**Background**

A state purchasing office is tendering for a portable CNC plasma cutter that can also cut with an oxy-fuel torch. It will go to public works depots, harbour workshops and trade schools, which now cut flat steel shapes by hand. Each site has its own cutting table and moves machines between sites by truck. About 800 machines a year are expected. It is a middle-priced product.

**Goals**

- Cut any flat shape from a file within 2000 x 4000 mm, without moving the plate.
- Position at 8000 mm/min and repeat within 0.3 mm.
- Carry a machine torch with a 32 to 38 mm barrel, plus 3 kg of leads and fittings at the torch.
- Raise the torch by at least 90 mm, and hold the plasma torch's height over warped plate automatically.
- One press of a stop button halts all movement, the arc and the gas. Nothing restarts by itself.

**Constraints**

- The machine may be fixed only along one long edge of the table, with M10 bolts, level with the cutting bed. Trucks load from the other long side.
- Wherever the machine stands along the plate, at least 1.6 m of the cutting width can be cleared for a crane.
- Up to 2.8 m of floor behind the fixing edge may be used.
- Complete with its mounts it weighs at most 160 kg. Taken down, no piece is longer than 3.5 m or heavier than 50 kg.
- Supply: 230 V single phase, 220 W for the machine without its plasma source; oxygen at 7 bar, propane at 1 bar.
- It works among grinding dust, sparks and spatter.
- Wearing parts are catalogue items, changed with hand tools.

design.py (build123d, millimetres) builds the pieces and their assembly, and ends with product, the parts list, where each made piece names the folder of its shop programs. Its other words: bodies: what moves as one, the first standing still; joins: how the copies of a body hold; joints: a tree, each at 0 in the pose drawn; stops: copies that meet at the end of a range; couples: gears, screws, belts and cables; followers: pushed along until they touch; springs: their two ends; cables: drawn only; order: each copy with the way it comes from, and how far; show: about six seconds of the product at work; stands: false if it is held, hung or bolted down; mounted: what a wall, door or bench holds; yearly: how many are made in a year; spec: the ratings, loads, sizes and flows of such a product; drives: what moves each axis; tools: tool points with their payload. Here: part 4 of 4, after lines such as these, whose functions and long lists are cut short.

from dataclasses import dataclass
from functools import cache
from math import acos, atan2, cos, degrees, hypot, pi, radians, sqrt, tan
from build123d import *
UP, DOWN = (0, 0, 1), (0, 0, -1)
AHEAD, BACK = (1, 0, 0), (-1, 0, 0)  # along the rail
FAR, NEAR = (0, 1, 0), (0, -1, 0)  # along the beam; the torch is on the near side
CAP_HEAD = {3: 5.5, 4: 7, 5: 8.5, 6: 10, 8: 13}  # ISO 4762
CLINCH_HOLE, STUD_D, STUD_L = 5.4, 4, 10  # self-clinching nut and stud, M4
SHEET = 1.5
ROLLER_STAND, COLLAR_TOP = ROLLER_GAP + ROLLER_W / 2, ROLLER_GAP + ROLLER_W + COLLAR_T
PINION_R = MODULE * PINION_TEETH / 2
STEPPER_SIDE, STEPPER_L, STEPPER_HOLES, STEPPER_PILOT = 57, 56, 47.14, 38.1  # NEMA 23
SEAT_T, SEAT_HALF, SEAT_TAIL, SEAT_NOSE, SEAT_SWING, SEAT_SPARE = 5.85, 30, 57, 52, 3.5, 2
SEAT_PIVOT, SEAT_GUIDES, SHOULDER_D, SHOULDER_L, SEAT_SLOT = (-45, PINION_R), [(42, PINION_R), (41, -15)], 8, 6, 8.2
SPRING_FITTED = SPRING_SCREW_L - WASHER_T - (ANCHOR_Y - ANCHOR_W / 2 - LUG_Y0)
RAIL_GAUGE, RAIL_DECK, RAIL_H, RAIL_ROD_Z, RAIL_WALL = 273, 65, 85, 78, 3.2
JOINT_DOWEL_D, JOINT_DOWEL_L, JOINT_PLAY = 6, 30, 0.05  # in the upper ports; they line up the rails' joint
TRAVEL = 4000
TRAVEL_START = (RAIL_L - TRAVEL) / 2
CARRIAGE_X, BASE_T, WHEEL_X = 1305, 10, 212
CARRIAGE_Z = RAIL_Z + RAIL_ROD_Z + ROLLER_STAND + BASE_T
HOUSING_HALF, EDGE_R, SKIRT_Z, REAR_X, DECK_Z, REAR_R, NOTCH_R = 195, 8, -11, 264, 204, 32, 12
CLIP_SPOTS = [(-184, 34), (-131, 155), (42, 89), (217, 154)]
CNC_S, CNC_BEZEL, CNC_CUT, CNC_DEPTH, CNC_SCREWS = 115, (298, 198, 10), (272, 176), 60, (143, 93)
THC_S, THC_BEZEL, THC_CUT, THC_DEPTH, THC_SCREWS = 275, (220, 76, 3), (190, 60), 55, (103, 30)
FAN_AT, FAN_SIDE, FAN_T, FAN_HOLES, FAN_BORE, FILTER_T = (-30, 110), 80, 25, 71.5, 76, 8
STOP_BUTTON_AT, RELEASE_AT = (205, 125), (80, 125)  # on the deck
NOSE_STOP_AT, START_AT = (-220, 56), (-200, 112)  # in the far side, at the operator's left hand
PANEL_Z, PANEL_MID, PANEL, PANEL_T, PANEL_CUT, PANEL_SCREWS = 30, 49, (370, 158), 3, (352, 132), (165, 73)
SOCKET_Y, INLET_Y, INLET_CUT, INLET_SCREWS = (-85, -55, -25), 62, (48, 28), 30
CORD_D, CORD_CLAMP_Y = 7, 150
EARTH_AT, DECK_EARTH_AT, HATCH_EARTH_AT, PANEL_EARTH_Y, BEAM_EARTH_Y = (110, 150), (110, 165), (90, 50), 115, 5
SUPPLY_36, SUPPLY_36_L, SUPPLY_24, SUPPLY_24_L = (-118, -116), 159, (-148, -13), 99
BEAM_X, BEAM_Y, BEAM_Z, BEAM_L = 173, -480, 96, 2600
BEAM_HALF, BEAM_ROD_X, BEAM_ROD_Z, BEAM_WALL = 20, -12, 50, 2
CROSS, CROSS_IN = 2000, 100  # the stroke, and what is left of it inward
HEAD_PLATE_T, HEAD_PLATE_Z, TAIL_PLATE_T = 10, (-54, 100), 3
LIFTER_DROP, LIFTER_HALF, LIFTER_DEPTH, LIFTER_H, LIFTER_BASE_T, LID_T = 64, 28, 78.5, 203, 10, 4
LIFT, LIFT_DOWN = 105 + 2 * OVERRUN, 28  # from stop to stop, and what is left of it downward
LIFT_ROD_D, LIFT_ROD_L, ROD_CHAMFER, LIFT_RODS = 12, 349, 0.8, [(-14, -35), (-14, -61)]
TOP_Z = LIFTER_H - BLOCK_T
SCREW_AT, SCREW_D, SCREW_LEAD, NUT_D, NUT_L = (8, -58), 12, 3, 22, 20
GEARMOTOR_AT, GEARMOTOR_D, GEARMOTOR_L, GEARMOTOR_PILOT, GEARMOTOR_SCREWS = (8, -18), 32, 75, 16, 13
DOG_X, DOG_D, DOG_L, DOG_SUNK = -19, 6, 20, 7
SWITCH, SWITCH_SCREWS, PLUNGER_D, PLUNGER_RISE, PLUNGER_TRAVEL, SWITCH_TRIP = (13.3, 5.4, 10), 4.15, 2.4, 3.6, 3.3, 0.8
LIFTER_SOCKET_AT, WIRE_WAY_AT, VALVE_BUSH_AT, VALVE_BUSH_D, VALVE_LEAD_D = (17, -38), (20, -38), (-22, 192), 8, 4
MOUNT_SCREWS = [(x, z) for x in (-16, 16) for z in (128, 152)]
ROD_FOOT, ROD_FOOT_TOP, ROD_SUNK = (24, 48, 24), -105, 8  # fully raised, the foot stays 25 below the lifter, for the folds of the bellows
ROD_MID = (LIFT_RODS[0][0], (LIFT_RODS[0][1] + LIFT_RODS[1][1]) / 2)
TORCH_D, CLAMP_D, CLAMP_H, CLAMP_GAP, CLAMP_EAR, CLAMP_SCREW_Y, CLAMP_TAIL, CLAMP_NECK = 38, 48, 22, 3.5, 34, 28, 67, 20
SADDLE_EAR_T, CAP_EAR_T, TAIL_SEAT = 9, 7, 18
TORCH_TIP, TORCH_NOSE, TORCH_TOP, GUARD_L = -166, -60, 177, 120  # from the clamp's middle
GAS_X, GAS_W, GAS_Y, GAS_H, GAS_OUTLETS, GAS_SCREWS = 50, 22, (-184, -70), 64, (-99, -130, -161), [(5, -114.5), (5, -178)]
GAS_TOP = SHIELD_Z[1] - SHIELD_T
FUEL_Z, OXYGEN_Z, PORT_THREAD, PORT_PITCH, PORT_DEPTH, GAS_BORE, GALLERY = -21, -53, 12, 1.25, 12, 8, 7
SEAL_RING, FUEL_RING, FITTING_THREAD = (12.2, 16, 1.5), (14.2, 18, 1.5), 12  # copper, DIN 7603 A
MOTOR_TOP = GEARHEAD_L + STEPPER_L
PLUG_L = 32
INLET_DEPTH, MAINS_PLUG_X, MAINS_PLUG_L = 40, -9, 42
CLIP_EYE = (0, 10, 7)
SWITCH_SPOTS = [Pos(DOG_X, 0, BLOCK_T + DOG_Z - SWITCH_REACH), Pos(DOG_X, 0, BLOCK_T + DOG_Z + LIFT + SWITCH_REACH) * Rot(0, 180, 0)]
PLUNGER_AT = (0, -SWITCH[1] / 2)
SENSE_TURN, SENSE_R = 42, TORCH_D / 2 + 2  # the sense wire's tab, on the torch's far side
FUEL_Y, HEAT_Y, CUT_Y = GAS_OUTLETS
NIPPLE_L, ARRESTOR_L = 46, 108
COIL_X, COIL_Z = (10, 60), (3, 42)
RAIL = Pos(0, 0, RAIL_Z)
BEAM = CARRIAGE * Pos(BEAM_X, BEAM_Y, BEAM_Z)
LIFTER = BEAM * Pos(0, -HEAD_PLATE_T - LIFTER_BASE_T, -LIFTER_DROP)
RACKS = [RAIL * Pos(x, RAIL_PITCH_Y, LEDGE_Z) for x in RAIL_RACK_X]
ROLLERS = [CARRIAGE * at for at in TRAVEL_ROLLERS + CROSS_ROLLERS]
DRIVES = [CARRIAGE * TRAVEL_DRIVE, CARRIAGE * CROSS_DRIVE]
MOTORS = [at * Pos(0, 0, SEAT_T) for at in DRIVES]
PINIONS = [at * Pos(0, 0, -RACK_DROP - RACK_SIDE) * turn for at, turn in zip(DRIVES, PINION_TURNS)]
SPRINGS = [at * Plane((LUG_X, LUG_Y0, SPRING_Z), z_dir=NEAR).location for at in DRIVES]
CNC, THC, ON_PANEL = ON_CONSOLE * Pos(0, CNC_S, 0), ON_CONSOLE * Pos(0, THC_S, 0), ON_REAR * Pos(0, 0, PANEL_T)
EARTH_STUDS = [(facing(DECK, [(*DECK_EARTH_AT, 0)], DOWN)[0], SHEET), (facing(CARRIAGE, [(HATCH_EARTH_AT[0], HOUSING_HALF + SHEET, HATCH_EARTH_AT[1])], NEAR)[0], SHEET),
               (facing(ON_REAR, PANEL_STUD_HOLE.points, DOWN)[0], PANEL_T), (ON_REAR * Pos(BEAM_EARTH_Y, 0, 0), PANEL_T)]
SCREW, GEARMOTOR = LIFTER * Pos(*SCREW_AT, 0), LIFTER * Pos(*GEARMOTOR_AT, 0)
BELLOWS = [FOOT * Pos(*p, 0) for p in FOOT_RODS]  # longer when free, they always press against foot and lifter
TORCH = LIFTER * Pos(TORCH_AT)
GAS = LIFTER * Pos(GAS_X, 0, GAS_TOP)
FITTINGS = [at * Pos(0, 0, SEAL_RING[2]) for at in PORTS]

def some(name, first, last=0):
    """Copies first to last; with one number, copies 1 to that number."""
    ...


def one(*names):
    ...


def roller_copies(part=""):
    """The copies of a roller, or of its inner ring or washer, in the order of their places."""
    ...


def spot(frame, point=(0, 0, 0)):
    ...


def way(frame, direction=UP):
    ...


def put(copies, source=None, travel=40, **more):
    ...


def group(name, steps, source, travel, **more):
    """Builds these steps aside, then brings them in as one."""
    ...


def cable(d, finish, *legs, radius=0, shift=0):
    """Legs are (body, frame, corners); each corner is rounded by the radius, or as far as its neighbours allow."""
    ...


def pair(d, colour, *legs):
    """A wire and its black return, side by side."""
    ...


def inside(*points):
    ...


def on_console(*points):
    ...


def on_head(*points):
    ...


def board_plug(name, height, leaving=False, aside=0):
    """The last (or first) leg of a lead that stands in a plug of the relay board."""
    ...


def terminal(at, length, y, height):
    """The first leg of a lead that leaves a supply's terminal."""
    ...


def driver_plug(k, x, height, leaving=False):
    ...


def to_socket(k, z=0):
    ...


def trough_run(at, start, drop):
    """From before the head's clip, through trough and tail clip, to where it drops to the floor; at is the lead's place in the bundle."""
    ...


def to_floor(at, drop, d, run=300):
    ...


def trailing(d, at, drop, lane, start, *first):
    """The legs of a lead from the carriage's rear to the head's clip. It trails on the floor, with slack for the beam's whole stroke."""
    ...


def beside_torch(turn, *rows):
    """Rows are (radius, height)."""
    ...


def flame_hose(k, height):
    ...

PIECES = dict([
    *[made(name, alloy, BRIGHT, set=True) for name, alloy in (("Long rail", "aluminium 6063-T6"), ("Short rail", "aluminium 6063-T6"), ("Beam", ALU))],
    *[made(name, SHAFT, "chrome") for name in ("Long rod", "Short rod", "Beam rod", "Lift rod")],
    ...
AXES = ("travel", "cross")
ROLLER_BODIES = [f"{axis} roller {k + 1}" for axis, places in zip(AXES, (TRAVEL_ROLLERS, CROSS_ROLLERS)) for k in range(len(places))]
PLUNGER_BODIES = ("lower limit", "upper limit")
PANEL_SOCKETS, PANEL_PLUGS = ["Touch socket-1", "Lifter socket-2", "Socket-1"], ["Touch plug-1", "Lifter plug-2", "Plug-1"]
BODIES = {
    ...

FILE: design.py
    "carriage": one("Base plate", "Upright", "Motor shelf", "Grommet", "Tray", "Earth screw", "Drive supply", "Control supply", "Relay board", "Near side", "Far side", "Console skin", "Deck skin",
                    "Hatch", "Hood band", "CNC unit", "CNC screen", "Main keypad", "Process keypad", "Function keypad", "USB stick", "Height controller", "Height display", "Fan", "Fan filter",
                    "Start button", "Start button nut", "Release button", "Release button nut", "Blanking plug", "Socket panel", "Mains inlet", "Mains plug", "Cord clamp") + PANEL_SOCKETS + PANEL_PLUGS
    + [copy for name, count in {"Dowel": 2, "Upright screw": 4, "Shelf screw": 3, "Concentric bush": 5, "Eccentric bush": 5, "Roller inner ring": 8, "Roller washer": 8, "Roller bolt": 10,
                                "Rear roller inner ring": 2, "Rear roller washer": 2,
                                "Stop sleeve": 2, "Stop screw": 2, "Shoulder screw": 6, "Spring anchor": 2, "Anchor screw": 4, "Seat spring": 2, "Spring washer": 2, "Spring screw": 2,
                                "Stop button": 2, "Stop button nut": 2, "Supply nut": 4, "Driver nut": 4, "Hatch nut": 6, "Hatch screw": 6, "Earth stud": 4, "Earth washer": 4, "Earth nut": 4,
                                "Tray screw": 4, "Supply screw": 4, "Stepper driver": 2, "Driver screw": 4, "Standoff": 6, "Board screw": 6, "Hood cheek": 2, "Hood lug": 2, "Hood screw": 2, "Skirt screw": 8,
                                "Console nut": 8, "Panel nut": 6, "CNC screw": 4, "Controller screw": 4, "Fan screw": 4, "Cable clip": 4, "Clip screw": 5, "Panel screw": 6,
                                "Socket nut": 3, "Inlet screw": 2}.items() for copy in some(name, count)],
    **{body: [roller] for body, roller in zip(ROLLER_BODIES, roller_copies())},
    **{f"{axis} seat": [f"Motor seat-{k}", f"Stepper-{k}", f"Gearhead-{k}", *some("Stepper screw", 4 * k - 3, 4 * k)] for k, axis in enumerate(AXES, 1)},
    **{f"{axis} pinion": [f"Pinion-{k}", f"Gearhead shaft-{k}", f"Pinion screw-{k}"] for k, axis in enumerate(AXES, 1)},
    "beam": one("Beam", "Head plate", "Tail plate", "Lifter base", "Bottom block", "Top block", "Gearmotor", "Belt", "Lifter cover", "Lifter side", "Lifter lid", "Lifter socket", "Lifter plug",
                "Flame torch", "Spatter shield", "Valve shield", "Gas block", "Fuel valve", "Fuel union", "Oxygen union", "Fuel ring", "Solenoid valve", "Valve coil", "Valve lead bush", "Beam rack")
    + some("Rack screw", 19, 27) + some("Bumper", 3, 4) + some("Bumper screw", 3, 4) + ["Clamp saddle-2", "Parking screw-1", "Clamp cap-2"] + some("Clamp screw", 3, 4)
    + [copy for name, count in {"Beam rod": 2, "Trough": 2, "Trough screw": 8, "Head plate screw": 3, "Tail plate screw": 3, "Lifter screw": 4, "Block screw": 4, "Ball bushing": 4, "Bearing outer ring": 2,
                                "Gearmotor screw": 2, "Limit switch": 2, "Switch screw": 4, "Cover screw": 6, "Lid screw": 3, "Spatter screw": 2, "Shield screw": 3,
                                "Gas block screw": 2, "Sealing ring": 4, "Hose nipple": 2, "Lead clip": 2, "Lead clip screw": 2, "Block dowel": 4, "Valve screw": 2, "Rod bellows": 2}.items() for copy in some(name, count)],
    **{body: [f"Switch plunger-{k}"] for k, body in enumerate(PLUNGER_BODIES, 1)},
    "lead screw": one("Lead screw", "Pulley", "Pulley screw") + some("Bearing inner ring", 2),
    "lift rotor": ["Gearmotor shaft-1", "Pulley-2", "Pulley screw-2"],
    "torch": one("Slider", "Lead nut", "Nut set screw", "Switch dog", "Rod foot", "Clamp saddle", "Swivel screw", "Clamp cap", "Plasma torch", "Torch nose", "Torch nozzle", "Shield cap", "Torch guard")
    + some("Rod set screw", 2) + some("Lift rod", 2) + some("Rod foot screw", 2) + some("Clamp screw", 2),
}

JOINS = [
    # The rods are laid in their open seats, and the lips rolled down on them.
    *[[rod, host, "crimp"] for name, host in (("Long rod", "Long rail-1"), ("Short rod", "Short rail-1"), ("Beam rod", "Beam-1")) for rod in some(name, 2)],
    *[[f"Stand {a}-{k}", f"Stand {b}-{k}", "weld"] for k in (1, 2, 3) for a, b in (("post", "foot"), ("brace", "foot"), ("arm", "post"), ("arm", "brace"))],  # MIG fillets
    *[[a, b, "weld"] for a in one("Near side", "Far side") for b in one("Console skin", "Deck skin")],  # TIG butt seams, ground flush
    ["Console skin-1", "Deck skin-1", "weld"], *[[lug, "Deck skin-1", "weld"] for lug in some("Hood lug", 2)], *[[cheek, "Hood band-1", "weld"] for cheek in some("Hood cheek", 2)],
    *[[dowel, "Base plate-1", "press"] for dowel in some("Dowel", 2)], ["Switch dog-1", "Slider-1", "press"],
    *[[dowel, "Long rail-1", "press"] for dowel in some("Joint dowel", 2)], *[[dowel, "Lifter base-1", "press"] for dowel in some("Block dowel", 4)],
    ["Blanking plug-1", "Deck skin-1", "snap"], ["Valve lead bush-1", "Lifter side-1", "press"],
    *[[nut, "Console skin-1", "press"] for nut in some("Console nut", 8)], *[[nut, "Deck skin-1", "press"] for nut in some("Panel nut", 6)],
    *[[standoff, "Tray-1", "press"] for standoff in some("Standoff", 6)], ["Grommet-1", "Upright-1", "press"],
    *[[nut, "Tray-1", "press"] for nut in some("Driver nut", 4) + some("Supply nut", 4)], *[[nut, "Far side-1", "press"] for nut in some("Hatch nut", 6)],
    *[[stud, sheet, "press"] for stud, sheet in zip(some("Earth stud", 4), one("Deck skin", "Hatch", "Socket panel", "Socket panel"))],
    ["USB stick-1", "CNC unit-1", "press"],  # held by the port's contact springs, and pulled out by hand
    *[[bushing, block_name, "press"] for bushing, block_name in zip(some("Ball bushing", 4), 2 * one("Bottom block") + 2 * one("Top block"))],
    ["Bearing outer ring-1", "Bottom block-1", "press"], ["Bearing outer ring-2", "Top block-1", "press"], *[[ring, "Lead screw-1", "press"] for ring in some("Bearing inner ring", 2)],
    *[[torch, f"Clamp {half}-{k}", "clamp"] for k, torch in enumerate(one("Plasma torch", "Flame torch"), 1) for half in ("saddle", "cap")],
]

TRAVEL_RANGE = [TRAVEL_START - CARRIAGE_X, TRAVEL_START + TRAVEL - CARRIAGE_X]
CROSS_RANGE, LIFT_RANGE = [CROSS_IN - CROSS, CROSS_IN], [-LIFT_DOWN, LIFT - LIFT_DOWN]
JOINTS = [
    {"name": "travel", "type": "slide", "on": "frame", "moves": "carriage", "at": spot(RAIL, (CARRIAGE_X, 0, RAIL_ROD_Z)), "axis": AHEAD, "range": TRAVEL_RANGE},
    {"name": "cross", "type": "slide", "on": "carriage", "moves": "beam", "at": spot(BEAM, (BEAM_ROD_X, -BEAM_Y, 0)), "axis": FAR, "range": CROSS_RANGE},
    {"name": "lift", "type": "slide", "on": "beam", "moves": "torch", "at": spot(LIFTER, (*ROD_MID, LIFTER_H / 2)), "axis": UP, "range": LIFT_RANGE},
    *[{"name": body, "type": "hinge", "on": "carriage", "moves": body, "at": spot(at, (0, 0, ROLLER_STAND)), "axis": way(at)} for body, at in zip(ROLLER_BODIES, ROLLERS)],
    *[{"name": f"{axis} seat", "type": "hinge", "on": "carriage", "moves": f"{axis} seat", "at": spot(at, (*SEAT_PIVOT, SEAT_T / 2)), "axis": UP, "range": [-SEAT_SWING, 0]} for axis, at in zip(AXES, DRIVES)],
    *[{"name": f"{axis} pinion", "type": "hinge", "on": f"{axis} seat", "moves": f"{axis} pinion", "at": spot(at), "axis": UP} for axis, at in zip(AXES, MOTORS)],
    {"name": "lead screw", "type": "hinge", "on": "beam", "moves": "lead screw", "at": spot(SCREW, (0, 0, TOP_Z)), "axis": UP},
    {"name": "lift rotor", "type": "hinge", "on": "beam", "moves": "lift rotor", "at": spot(GEARMOTOR, (0, 0, TOP_Z)), "axis": UP},
    *[{"name": body, "type": "slide", "on": "beam", "moves": body, "at": spot(LIFTER * at, (*PLUNGER_AT, 2)), "axis": way(at), "range": [-PLUNGER_TRAVEL, 0]} for body, at in zip(PLUNGER_BODIES, SWITCH_SPOTS)],
]
STOP_LIST = [
    *[{"joint": "travel", "at": at, "between": ["Stop sleeve-1", bumper]} for at, bumper in zip(TRAVEL_RANGE, some("Bumper", 2))],
    *[{"joint": "cross", "at": at, "between": ["Stop sleeve-2", bumper]} for at, bumper in zip(CROSS_RANGE, ("Bumper-4", "Bumper-3"))],
    *[{"joint": "lift", "at": at, "between": ["Slider-1", end]} for at, end in zip(LIFT_RANGE, one("Bottom block", "Top block"))],
    *[{"joint": f"{axis} seat", "at": -SEAT_SWING, "between": [f"Motor seat-{k}", f"Shoulder screw-{3 * k - 1}"]} for k, axis in enumerate(AXES, 1)],
    *[{"joint": f"{axis} seat", "at": 0, "between": [f"Pinion-{k}", bar]} for k, (axis, bar) in enumerate(zip(AXES, one("Rack", "Beam rack")), 1)],
    *[{"joint": body, "at": at, "between": [f"Switch plunger-{k}", f"Limit switch-{k}"]} for k, body in enumerate(PLUNGER_BODIES, 1) for at in (-PLUNGER_TRAVEL, 0)],
]
ROLLER_RODS = [rod for rod in ("Long rod-1", "Long rod-2", "Beam rod-2", "Beam rod-1") for _ in (1, 2)] + ["Beam rod-2", "Beam rod-1"]
COUPLES = [
    {"follows": "travel pinion", "drive": "travel", "ratio": degrees(1 / PINION_R), "between": ["Pinion-1", "Rack-1"]},
    {"follows": "cross pinion", "drive": "cross", "ratio": -degrees(1 / PINION_R), "between": ["Pinion-2", "Beam rack-1"]},
    {"follows": "lead screw", "drive": "lift", "ratio": -360 / SCREW_LEAD, "between": ["Lead screw-1", "Lead nut-1"], "unit": True},
    {"follows": "lift rotor", "drive": "lead screw", "between": ["Pulley-2", "Pulley-1"], "belt": "Belt-1"},
    *[{"follows": body, "drive": body.split()[0], "between": [roller, rod], "friction": True} for body, roller, rod in zip(ROLLER_BODIES, roller_copies(), ROLLER_RODS)],
]
# Steppers: 0.7 N m at 455 rpm (8000 mm/min) and 1.2 N m holding, through 5:1 at 95 % on a pitch radius of 14. A full step is 0.088;
# the 50 kg that travel weigh on the motor as ten times its rotor and gears. Mesh and rated force load the gearhead's shaft with 275 N.
# Lifter: 0.12 N m on a lead of 3 at 39 % efficiency; with its lead angle of 5.2 degrees the screw holds the torch without power.
DRIVE_LIST = [*[{"joint": axis, "by": [f"Gearhead-{k}", f"Gearhead shaft-{k}"], "rated": 230, "peak": 400, "speed": 133} for k, axis in enumerate(AXES, 1)],
              {"joint": "lift", "by": ["Gearmotor-1", "Gearmotor shaft-1"], "rated": 95, "peak": 190, "speed": 41.5}]

# Rails and their loads
#   230 V, 1 A: inlet with switch, fuse and filter -> both supplies. Earth wires go to base plate, housing, hatch and socket panel, and from there (6 mm2) to beam, lifter and torch clamp.
#     Their lugs and the trough's screws bear on spots that are masked from paint and anodising.
#   36 V, 4.2 A: drive supply -> fuse, K1, inrush limiter and K5 in series on the relay board -> two drivers (4.2 A peak) -> travel and cross steppers (2.8 A).
#   24 V, 3.2 A: control supply -> fuse on the relay board -> CNC unit 0.6 A, fan 0.1 A, and the two stop buttons' closed contacts in series.
#   RUN, 24 V, 1.6 A: stop buttons -> start button, held by K6 -> height controller with lifter motor 1.2 A, valve 0.25 A and all relay coils.
#     So a stop itself takes the lift's supply away, and drops K1 and K5 (long axes), K2 (arc start) and K3 (cutting oxygen); nothing comes back before the start button is pressed.
#   The release button works K4 (drivers' enable), so that the start point can be chosen by hand.
#   The CNC unit gives step and direction to the drivers, reads RUN, pulls K2 and K3 low, and commands the height controller.
#   The height controller's bridge and limit inputs, and K3, reach gearmotor, limit switches and valve through the lifter socket and the screened 7-core lead.
#   Arc start, arc feedback and the source's 1:50 arc voltage pass the plasma socket; the touch socket takes the sense wire from the shield cap's tab.
#   The plasma socket has 6 poles, the lifter's 7 and the touch socket 2, so no plug goes into another's socket.
WIRE, GREY = "black rubber", "#b4b0aa plastic"
CLIP_Y = CLIP_EYE[2] + SHEET - HOUSING_HALF
CLIP_Z = [z + CLIP_EYE[1] for _, z in CLIP_SPOTS]
INLET_X, PLUG_X, FLOOR = REAR_X + PANEL_T - INLET_DEPTH, REAR_X + PANEL_T + PLUG_L, -CARRIAGE_Z
CORD_X, CORD_Z = REAR_X + PANEL_T + CLIP_EYE[2], PANEL_Z + CLIP_EYE[1]
THC_EDGE, STEPPER_LEAD = THC_S - THC_CUT[1] / 2 + 1, [(0, STEPPER_SIDE / 2 + y, MOTOR_TOP - 10) for y in (28, 4)]
NIPPLE_END, PLUG_TOP = SEAL_RING[2] + NIPPLE_L, LIFTER_H + LID_T + PLUG_L
NIPPLE_TOP, EARTH = GAS_TOP + NIPPLE_END, "green plastic"
BUNDLE = {"torch": (0, -7), "fuel": (6.5, 12.5), "oxygen": (-6.5, 12.5), "lifter": (-15.5, 2.5), "earth": (-16.6, -5), "sense": (13, 3.5)}  # from the clips' middle
BOND_AT, CLAMP_BOND_FROM = ((x, LIFTER_BASE_T + HEAD_PLATE_T + 6, z) for x, z in (MOUNT_SCREWS[2], MOUNT_SCREWS[1]))  # lugs under two of the lifter's screws
CLAMP_BOND_AT = (-CLAMP_GAP - CAP_EAR_T - 2.5, CLAMP_SCREW_Y + 1)  # a lug under the far clamp screw
CABLES = [
    cable(CORD_D, WIRE, inside((REAR_X + PANEL_T + MAINS_PLUG_L, INLET_Y + MAINS_PLUG_X, PANEL_Z), (340, INLET_Y + MAINS_PLUG_X, PANEL_Z), (340, 104, CORD_Z), (CORD_X, 112, CORD_Z),
                               (CORD_X, 250, CORD_Z), (CORD_X, 300, FLOOR + CORD_D / 2), (CORD_X, 560, FLOOR + CORD_D / 2)), radius=30),

    cable(5, WIRE, inside((INLET_X, 58, 24), (195, 58, 24), (165, 47, 22), (-80, 47, 22), (-90, 42, 70), (-105.5, 4, 70), (-105.5, 4, 38))),
    cable(5, WIRE, terminal(SUPPLY_24, SUPPLY_24_L, 8, 84), inside((-45.5, -98, 84), (-45.5, -98, 38))),
    cable(3, EARTH, inside((INLET_X, 70, 20), (195, 70, 20), (165, 52, 15), (EARTH_AT[0], 52, 15), (EARTH_AT[0], 125, 15), (EARTH_AT[0], EARTH_AT[1] - 3.5, 2))),
    cable(3, EARTH, inside((INLET_X, 76, 36), (208, 76, 36), (208, PANEL_EARTH_Y, PANEL_Z), (REAR_X + PANEL_T - STUD_L, PANEL_EARTH_Y, PANEL_Z))),
    cable(3, EARTH, inside((EARTH_AT[0] + 2, EARTH_AT[1] + 2, 4), (EARTH_AT[0] + 2, EARTH_AT[1] + 2, 30), (*DECK_EARTH_AT, 60), (*DECK_EARTH_AT, DECK_Z - STUD_L))),
    cable(3, EARTH, inside((EARTH_AT[0] - 2, EARTH_AT[1], 4), (EARTH_AT[0] - 2, EARTH_AT[1], 25), (80, 110, 80), (HATCH_EARTH_AT[0], 150, HATCH_EARTH_AT[1]),
                           (HATCH_EARTH_AT[0], HOUSING_HALF + SHEET - STUD_L, HATCH_EARTH_AT[1]))),
    *pair(2.8, "red", terminal(SUPPLY_24, SUPPLY_24_L, -25, 62), board_plug("24 V", 62)),
    *pair(2.8, "red", terminal(SUPPLY_36, SUPPLY_36_L, 0, 66), board_plug("36 V", 66)),
    *pair(2.8, "red", board_plug("drivers", 122, True, -4), driver_plug(0, 16, 122)),
    *pair(2.8, "red", board_plug("drivers", 112, True, 4), driver_plug(1, 16, 112)),
    cable(3, GREY, board_plug("enable", 106, True), driver_plug(1, -18, 106)),
    cable(3, GREY, driver_plug(1, -24, 108, True), driver_plug(0, -24, 108)),
    cable(5, WIRE, driver_plug(1, 36, 132, True), inside((60, 150, 132)), ("travel seat", MOTORS[0], [(0, 58, 128), *STEPPER_LEAD])),
    cable(5, WIRE, driver_plug(0, 36, 150, True), inside((126, -20, 165), (128, 0, 200)), ("cross seat", MOTORS[1], [(0, 66, MOTOR_TOP - 10), STEPPER_LEAD[1]])),
    *[cable(4, GREY, on_console((x, 170, -CNC_DEPTH), (x, 170, -CNC_DEPTH - 30)), driver_plug(k, -38, 140)) for k, x in ((0, 120), (1, 90))],
    *pair(2.8, "red", on_console((-30, 140, -CNC_DEPTH), (-30, 140, -CNC_DEPTH - 40)), board_plug("controls", 90)),
    *pair(2.8, "red", on_console((-40, THC_S, -THC_DEPTH), (-40, THC_S, -THC_DEPTH - 12), (-40, 215, -THC_DEPTH - 25)), board_plug("lift", 160)),
    # The signal loom runs along the clips of the near side.
    cable(5, GREY, on_console((CNC_CUT[0] / 2 - 1, 190, -45), (165, 190, -45)), inside((-85, CLIP_Y, CLIP_Z[1]), (-165, CLIP_Y, CLIP_Z[1]), (-235, CLIP_Y, CLIP_Z[0]), (-130, CLIP_Y, CLIP_Z[0]),
                                                                                      (0, CLIP_Y, CLIP_Z[2]), (112, CLIP_Y, CLIP_Z[2]), (112, -30, 90)), board_plug("signals", 80)),
    cable(5, GREY, on_console((0, CNC_S + CNC_CUT[1] / 2 - 1, -35), (0, THC_EDGE, -35))),
    cable(5, GREY, on_console((70, THC_EDGE, -35), (70, 222, -35), (70, 222, -105)), inside((80, CLIP_Y, CLIP_Z[3]), (248, CLIP_Y, CLIP_Z[3]), (248, -150, 55), (224, -110, PANEL_Z)), to_socket(1)),
    *[cable(4, GREY, on_console((x, THC_EDGE, -35), (x, 222, -35), (x, 222, -110)), inside((116, y, 130), (116, y, 18), (185, y, 18)), to_socket(k, -3)) for k, x, y in ((0, 45, -50), (2, 25, -22))],
    cable(3, GREY, board_plug("arc", 60, True), inside((104, -32, 60), (104, -32, 26), (185, -32, 26)), to_socket(2, 3)),
    cable(3, GREY, board_plug("valve", 68, True), inside((108, -42, 68), (108, -42, 26), (185, -42, 26)), to_socket(1, 4)),
    *pair(1.6, "red", board_plug("fan", 105, True), inside((28, 50, 145), (28, 180, 145), (FAN_AT[0] + FAN_SIDE / 2, 180, 140))),
    *pair(1.8, "yellow", board_plug("release", 152, True), inside((*RELEASE_AT, 152), (*RELEASE_AT, DECK_Z - 30))),
    *pair(2, "yellow", board_plug("start", 124, True), inside((START_AT[0] + 60, 150, 112), (START_AT[0], 150, START_AT[1]), (START_AT[0], HOUSING_HALF - 30, START_AT[1]))),
    # The stop loop: board, button on the deck, button at the nose, board.
    cable(2, "yellow plastic", board_plug("stop", 176, True), inside((100, 96, 193), (175, 96, 193), (180, STOP_BUTTON_AT[1] - 26, 176), (STOP_BUTTON_AT[0] - 7.8, STOP_BUTTON_AT[1] - 7.8, 176))),
    cable(2, "yellow plastic", inside((STOP_BUTTON_AT[0] - 7.8, STOP_BUTTON_AT[1] + 7.8, 176), (186, 143, 176), (182, 143, 195), (20, 143, 195), (-120, 143, 70), (NOSE_STOP_AT[0] + 4, 143, NOSE_STOP_AT[1]),
                                      (NOSE_STOP_AT[0] + 4, HOUSING_HALF - 38, NOSE_STOP_AT[1]))),
    cable(2, "yellow plastic", board_plug("stop", 78, True), inside((-110, 100, 60), (NOSE_STOP_AT[0] - 4, 130, NOSE_STOP_AT[1]), (NOSE_STOP_AT[0] - 4, HOUSING_HALF - 38, NOSE_STOP_AT[1]))),
    cable(6, WIRE, inside((PLUG_X, SOCKET_Y[2], PANEL_Z), (362, SOCKET_Y[2], PANEL_Z), (362, 240, PANEL_Z), (362, 250, FLOOR + 3), (362, 620, FLOOR + 3)), radius=50),
    # Lifter lead, sense wire and earth wire rise with the hoses to the trough.
    cable(7, GREY, *trailing(7, BUNDLE["lifter"], 179, 0, 60, (PLUG_X, SOCKET_Y[1], PANEL_Z), (383, SOCKET_Y[1], PANEL_Z)),
          on_head((30, 42, 118), (128, 40, 130), (132, -84, 170), (125, -84, 284), (*LIFTER_SOCKET_AT, 282), (*LIFTER_SOCKET_AT, PLUG_TOP)), radius=45),
    cable(3, WIRE, *trailing(3, BUNDLE["sense"], 200, 26, 105, (PLUG_X, SOCKET_Y[0], PANEL_Z), (395, SOCKET_Y[0], PANEL_Z)), on_head((172, -4, 78), (178, -36, 330)),
          beside_torch(SENSE_TURN, (SENSE_R + 2, TORCH_TOP + 268), (SENSE_R, 40), (CLAMP_D / 2 + 5, 20), (CLAMP_D / 2 + 5, -20), (SENSE_R, -40), (SENSE_R, TORCH_TIP + 13)), radius=120),
    cable(5, EARTH, *trailing(5, BUNDLE["earth"], 169, -14, 60, (REAR_X + STUD_L, BEAM_EARTH_Y, PANEL_Z), (351, BEAM_EARTH_Y, PANEL_Z)), on_head((BOND_AT[0] + 11, 42, 90), (BOND_AT[0], 42, BOND_AT[2]), BOND_AT), radius=45),
    cable(5, EARTH, on_head(CLAMP_BOND_FROM, (CLAMP_BOND_FROM[0], 46, CLAMP_BOND_FROM[2]), (-24, 46, 110), (-44, 10, 110), (-50, 0, 200)), beside_torch(62, (32, 314), (32, 30)),
          ("torch", TORCH, [(*CLAMP_BOND_AT, z) for z in (18, CAP_HEAD[5] / 2)]), radius=25),
    cable(VALVE_LEAD_D, "white plastic", on_head((GAS_X + GAS_W / 2 + COIL_X[1], CUT_Y, 126), (148, CUT_Y - 6, 128), (140, -172, 168), (85, -170, 186), (72, -112, 262), (58, VALVE_BUSH_AT[0], 250),
                                                 (52, *VALVE_BUSH_AT), (18, *VALVE_BUSH_AT), (18, -33, LIFTER_H - 8)), radius=18),
    *pair(1.8, "red", on_head((20, -38, LIFTER_H - 5), (22, -38, 84), (8, -18, 84), (8, -18, TOP_Z - GEARMOTOR_L))),
    *pair(1.2, "blue", on_head((19, -36, LIFTER_H - 5), (22, -35, 170), (25, -33, 76), (-4, -3, 76), (-4, -3, 150), (DOG_X + SWITCH[0] / 2, -3, 168))),
    *pair(1.2, "blue", on_head((22, -37, LIFTER_H - 5), (23, -37, 170), (26, -35, 50), (5, -3, 36), (DOG_X + SWITCH[0] / 2, -3, 36))),
    # Torch lead, gas hoses to the flame torch, and the supply hoses.
    cable(28, "#3a3a3e plastic", ("torch", TORCH, [(0, 0, TORCH_TOP), (4, 0, TORCH_TOP + 256)]), on_head((160, -48, 316), (160, -15, 70)), trough_run(BUNDLE["torch"], 100, 122), to_floor(BUNDLE["torch"], 122, 28), radius=120),
    cable(13, "#d03c48 plastic", on_head((GAS_X, FUEL_Y, GAS_TOP + SEAL_RING[2] + ARRESTOR_L), (GAS_X, FUEL_Y - 6, 368)), flame_hose(2, 365), radius=90),
    cable(13, "#3c74c8 plastic", on_head((GAS_X, HEAT_Y, NIPPLE_TOP), (66, HEAT_Y - 6, 335)), flame_hose(0, 335), radius=90),
    cable(13, "#3c74c8 plastic", on_head((GAS_X, CUT_Y, NIPPLE_TOP), (GAS_X, CUT_Y, 245), (28, -90, 352)), flame_hose(1, 348), radius=90),
    *[cable(13, colour, on_head((GAS_X, GAS_Y[1] + NIPPLE_END, GAS_TOP + z), (GAS_X, 10, GAS_TOP + z)), trough_run(BUNDLE[gas], 70, 143), to_floor(BUNDLE[gas], 143 + gap, 13), radius=120)
      for colour, z, gas, gap in (("#d03c48 plastic", FUEL_Z, "fuel", 0), ("#3c74c8 plastic", OXYGEN_Z, "oxygen", 16))],
]


def roller_steps(first, last, concentric, eccentric, source):
    """The bolts are of class 10.9, and are tightened to 30 N m."""
    washers, rings, tyres = (roller_copies(part)[first - 1:last] for part in (" washer", " inner ring", ""))
    return [put(washers, source), *[put([ring, tyre], source) for ring, tyre in zip(rings, tyres)],
            put(some("Concentric bush", *concentric) + some("Eccentric bush", *eccentric), source), put(some("Roller bolt", first, last), source, 45)]


def seat_steps(k):
    return [put([f"Motor seat-{k}"], UP), put(some("Shoulder screw", 3 * k - 2, 3 * k), UP), put([f"Spring anchor-{k}"], UP), put(some("Anchor screw", 2 * k - 1, 2 * k), UP)]


def motor_steps(k, travel):
    """The seat swings freely while the pinion goes through its pilot bore and into the rack. Only then is the spring drawn up, until its screw's shoulder seats."""
    unit = [put([f"Stepper-{k}", f"Gearhead-{k}", f"Gearhead shaft-{k}"]), put([f"Pinion-{k}"], DOWN), put([f"Pinion screw-{k}"], way(PINIONS[k - 1], FAR), 15)]
    spring = [put([f"{name}-{k}"], way(SPRINGS[k - 1]), 75) for name in ("Seat spring", "Spring washer", "Spring screw")]
    return [*group(f"{AXES[k - 1]} motor", unit, UP, travel), put(some("Stepper screw", 4 * k - 3, 4 * k), UP, 110), *spring]


def earth_steps(k):
    outside, inward = (way(EARTH_STUDS[k - 1][0], side) for side in (DOWN, UP))
    return [put([f"Earth stud-{k}"], outside, 15), put([f"Earth washer-{k}"], inward, 15), put([f"Earth nut-{k}"], inward, 15)]


# Set screws and the screws of the moving axes go in with thread locker.
OFF_CONSOLE = way(CNC)
ORDER = [
    *group("long rail", [put(one("Long rail")), put(["Long rod-1"], NEAR, 20), put(["Long rod-2"], FAR, 20), put(some("Joint dowel", 2), AHEAD), put(some("Foot nut", 4), BACK, 150),
                         put(some("Foot nut", 5, 6), AHEAD, 60), put(some("Side nut", 3) + some("Side nut", 7, 9), AHEAD, 260), put(["Side nut-13"], BACK, 260)], UP, 10),
    *group("short rail", [put(one("Short rail")), put(["Short rod-1"], NEAR, 20), put(["Short rod-2"], FAR, 20), put(some("Foot nut", 9, 12), AHEAD, 150), put(some("Foot nut", 7, 8), BACK, 60),
                          put(some("Side nut", 4, 6) + some("Side nut", 10, 12), BACK, 260), put(["Side nut-14"], AHEAD, 260)], AHEAD, JOINT_DOWEL_L),
    *[step for k in (1, 2, 3) for step in group(f"stand {k}", [put([f"Stand foot-{k}"]), put([f"Stand post-{k}"], UP), put([f"Stand brace-{k}"], UP), put([f"Stand arm-{k}"], UP)], NEAR, 320)],
    put(some("Stand washer", 12), DOWN), put(some("Stand bolt", 12), DOWN),
    put(["Fishplate-1"], NEAR), put(some("Fishplate screw", 6), NEAR), put(["Fishplate-2"], FAR), put(some("Fishplate screw", 7, 12), FAR),
    *[put([length], UP) for length in some("Rack", len(RACKS))], put(some("Rack screw", 18), UP),
    *group("chassis", [put(one("Base plate")), put(some("Dowel", 2), UP), put(one("Upright"), UP), put(some("Upright screw", 4), DOWN), put(one("Grommet"), BACK, 20), put(one("Motor shelf"), AHEAD), put(some("Shelf screw", 3), BACK),
                       *roller_steps(1, 4, (1, 2), (1, 2), DOWN), *roller_steps(5, 10, (3, 5), (3, 5), AHEAD), put(["Stop sleeve-1"], DOWN), put(["Stop screw-1"], DOWN, 70), put(["Stop sleeve-2"], AHEAD, 60), put(["Stop screw-2"], UP, 70)], BACK, CARRIAGE_X + 300),
    put(some("Bumper", 2), FAR), put(some("Bumper screw", 2), FAR),
    put(["End cap-1"], BACK), put(some("End cap screw", 4), BACK), put(["End cap-2"], AHEAD), put(some("End cap screw", 5, 8), AHEAD),
    *seat_steps(1), *motor_steps(1, 60), *seat_steps(2),
    *group("tray", [put(one("Tray")), put(some("Standoff", 6) + some("Driver nut", 4) + some("Supply nut", 4), DOWN), put(one("Drive supply", "Control supply"), UP), put(some("Supply screw", 4), UP), put(some("Stepper driver", 2), UP),
                    put(some("Driver screw", 4), UP, 90), put(one("Relay board"), UP), put(some("Board screw", 6), UP)], UP, 250),
    put(some("Tray screw", 4) + one("Earth screw"), UP),
    *group("housing", [put(one("Deck skin")), put(some("Panel nut", 6), BACK, 10), earth_steps(1)[0], put(some("Hood lug", 2), UP),
                       *group("console", [put(one("Console skin")), put(some("Console nut", 8), way(CNC, DOWN), 10)], way(CNC, FAR), 60), put(one("Near side"), NEAR),
                       *group("far side", [put(one("Far side")), put(some("Hatch nut", 6), NEAR, 10)], FAR, 40),
                       put(one("CNC unit", "CNC screen", "Main keypad", "Process keypad", "Function keypad"), OFF_CONSOLE, 70), put(one("Height controller", "Height display"), OFF_CONSOLE, 70),
                       put(some("CNC screw", 4) + some("Controller screw", 4), OFF_CONSOLE), put(one("USB stick"), OFF_CONSOLE),
                       *earth_steps(1)[1:], put(some("Cable clip", 4), FAR, 15), put(some("Clip screw", 4), NEAR),
                       put(one("Stop button", "Release button"), UP, 50), put(one("Stop button nut", "Release button nut"), DOWN, 50),
                       put(["Stop button-2", "Start button-1"], FAR, 50), put(["Stop button nut-2", "Start button nut-1"], NEAR, 40)], UP, 320),
    put(some("Skirt screw", 3), NEAR), put(some("Skirt screw", 4, 6), FAR), put(some("Skirt screw", 7, 8), AHEAD),
    *group("hatch", [put(one("Hatch")), *earth_steps(2), put(one("Fan"), NEAR), put(one("Fan filter"), FAR), put(some("Fan screw", 4), FAR)], FAR, 40), put(some("Hatch screw", 6), FAR),
    *group("beam", [put(one("Beam")), put(["Beam rod-1"], DOWN, 20), put(["Beam rod-2"], UP, 20), put(one("Beam rack"), UP), put(some("Rack screw", 19, 27), UP), *[put([length], AHEAD) for length in some("Trough", 2)], put(some("Trough screw", 8), AHEAD),
                    put(["Bumper-3"], AHEAD), put(["Bumper screw-3"], AHEAD), put(one("Head plate"), NEAR), put(some("Head plate screw", 3), NEAR)], NEAR, BEAM_L),
    *motor_steps(2, 170), *group("hood", [put(one("Hood band")), put(["Hood cheek-1"], NEAR), put(["Hood cheek-2"], FAR)], UP, 100), put(["Hood screw-1"], BACK, 15), put(["Hood screw-2"], AHEAD, 15),
    put(["Bumper-4"], AHEAD), put(["Bumper screw-4"], AHEAD), put(one("Tail plate"), FAR), put(some("Tail plate screw", 3), FAR),
    put(some("Lead clip", 2), AHEAD), put(some("Lead clip screw", 2), AHEAD), put(one("Blanking plug"), AHEAD),
    # The beam's eccentrics are set through the open rear wall.
    *group("socket panel", [put(one("Socket panel")), *earth_steps(3), *earth_steps(4), put(PANEL_SOCKETS + one("Mains inlet", "Cord clamp"), AHEAD, 50), put(some("Socket nut", 3) + ["Clip screw-5"], BACK),
                            put(some("Inlet screw", 2), AHEAD)], AHEAD, 60),
    put(some("Panel screw", 6), AHEAD), put(PANEL_PLUGS + one("Mains plug"), AHEAD),
    *group("lifter", [
        put(one("Lifter base")), *[put([f"Limit switch-{k}", f"Switch plunger-{k}"], NEAR) for k in (1, 2)], put(some("Switch screw", 4), NEAR),
        *group("bottom block", [put(one("Bottom block")), put(some("Ball bushing", 2), UP), put(["Bearing inner ring-1", "Bearing outer ring-1"], UP)], NEAR, 40),
        put(some("Block dowel", 2), FAR), put(some("Block screw", 2), FAR),
        *group("slider", [put(one("Slider")), put(one("Switch dog"), FAR), put(one("Lead nut", "Lead screw"), DOWN, 160), put(one("Nut set screw"), NEAR)], None, 0, path=[[0, 0, 10], [0, -90, 0]]),
        *group("top block", [put(one("Top block")), put(some("Ball bushing", 3, 4), DOWN), put(["Bearing inner ring-2", "Bearing outer ring-2"], DOWN), put(one("Gearmotor", "Gearmotor shaft"), DOWN),
                             put(some("Gearmotor screw", 2), UP)], UP, 110), put(some("Block dowel", 3, 4), FAR), put(some("Block screw", 3, 4), FAR),
        put(some("Pulley", 2), UP), put(some("Pulley screw", 2), AHEAD),
        put(one("Belt"), in_place="wound"),  # a closed belt, laid round both pulleys before they go onto their shafts
        put(some("Lift rod", 2), UP, LIFT_ROD_L + 10), put(some("Rod set screw", 2), BACK),
        put(one("Lifter cover"), NEAR, 100), put(some("Cover screw", 3), NEAR), put(some("Cover screw", 4, 5), BACK), put(one("Lifter side"), AHEAD), put(["Cover screw-6", "Valve lead bush-1"], AHEAD),
        put(one("Lifter lid"), UP), put(some("Lid screw", 3) + one("Lifter socket"), UP), put(some("Rod bellows", 2), DOWN, 120), put(one("Rod foot"), DOWN), put(some("Rod foot screw", 2), DOWN)], NEAR, 60),
    put(some("Lifter screw", 4), FAR), put(one("Lifter plug"), UP), put(one("Spatter shield"), DOWN, 20), put(some("Spatter screw", 2), DOWN),
    put(one("Valve shield"), AHEAD), put(some("Shield screw", 3), AHEAD),
    *group("gas block", [put(one("Gas block")), put(one("Solenoid valve", "Valve coil"), AHEAD), put(some("Valve screw", 2), AHEAD), put(["Sealing ring-4", "Fuel ring-1"], FAR), put(one("Oxygen union", "Fuel union"), FAR)], AHEAD, 130),
    put(some("Gas block screw", 2) + some("Sealing ring", 3), UP), put(one("Fuel valve") + some("Hose nipple", 2), UP),
    put(["Clamp saddle-2"], AHEAD), put(one("Parking screw"), AHEAD, 70), put(one("Flame torch"), AHEAD), put(["Clamp cap-2"], AHEAD), put(some("Clamp screw", 3, 4), AHEAD),
    put(one("Clamp saddle"), BACK), put(one("Swivel screw"), AHEAD, 45), put(one("Plasma torch", "Torch nose", "Torch nozzle", "Shield cap", "Torch guard"), BACK), put(one("Clamp cap"), BACK), put(some("Clamp screw", 2), BACK),
]

CUT_HEIGHT = 4 - LIFT_DOWN
SHOW = [{"move": {"lift": 70}, "seconds": 0.4}, {"move": {"travel": -300, "cross": -500}, "seconds": 0.7}, {"move": {"lift": CUT_HEIGHT}, "seconds": 0.5},
        *[{"move": {"travel": x, "cross": y}, "seconds": seconds, "steady": True} for x, y, seconds in ((-300, -1300, 0.7), (300, -1300, 0.5), (1750, -500, 1.3), (-300, -500, 1.5))],
        {"move": {"lift": 70}, "seconds": 0.4}, {"move": {"travel": 0, "cross": 0}, "seconds": 0.6}]

# Fuel gas to the flame torch; oxygen to its heating flame and, through the solenoid valve, to its cutting jet.
OXYGEN_IN, FUEL_IN = (spot(at, (0, 0, NIPPLE_L - 2)) for at in FITTINGS[3:])
FLOWS = [{"of": "propane", "bar": 1, "in": FUEL_IN, "out": spot(GAS, (0, FUEL_Y, ARRESTOR_L - 2)), "bore": 5},
         *[{"of": "oxygen", "bar": 7, "in": OXYGEN_IN, "out": spot(GAS, (0, y, NIPPLE_L - 2)), "bore": 4} for y in (HEAT_Y, CUT_Y)]]

product = {
    "name": "Portable CNC plasma cutter", "yearly": 800, "pieces": PIECES, "bodies": BODIES, "joins": JOINS, "joints": JOINTS, "stops": STOP_LIST, "couples": COUPLES, "drives": DRIVE_LIST,
    "springs": [{"copy": f"Seat spring-{k}", "from": [f"{axis} seat", spot(at)], "to": ["carriage", spot(at, (0, 0, SPRING_FITTED))]} for k, (axis, at) in enumerate(zip(AXES, SPRINGS), 1)]
    + [{"copy": copy, "from": ["torch", spot(at)], "to": ["beam", spot(at, (0, 0, -ROD_FOOT_TOP))]} for copy, at in zip(some("Rod bellows", 2), BELLOWS)],
    "followers": [{"joint": body, "between": [f"Switch plunger-{k}", "Switch dog-1"], "toward": 1} for k, body in enumerate(PLUNGER_BODIES, 1)],
    "tools": [{"on": "Shield cap-1", "at": spot(TORCH, (0, 0, TORCH_TIP)), "payload_kg": 3}],
    "cables": CABLES, "order": ORDER, "show": SHOW, "stands": False, "mounted": some("Stand foot", 3),
    "spec": {"grams": 137000, "volts": 230, "watts": 220, "flows": FLOWS},
}
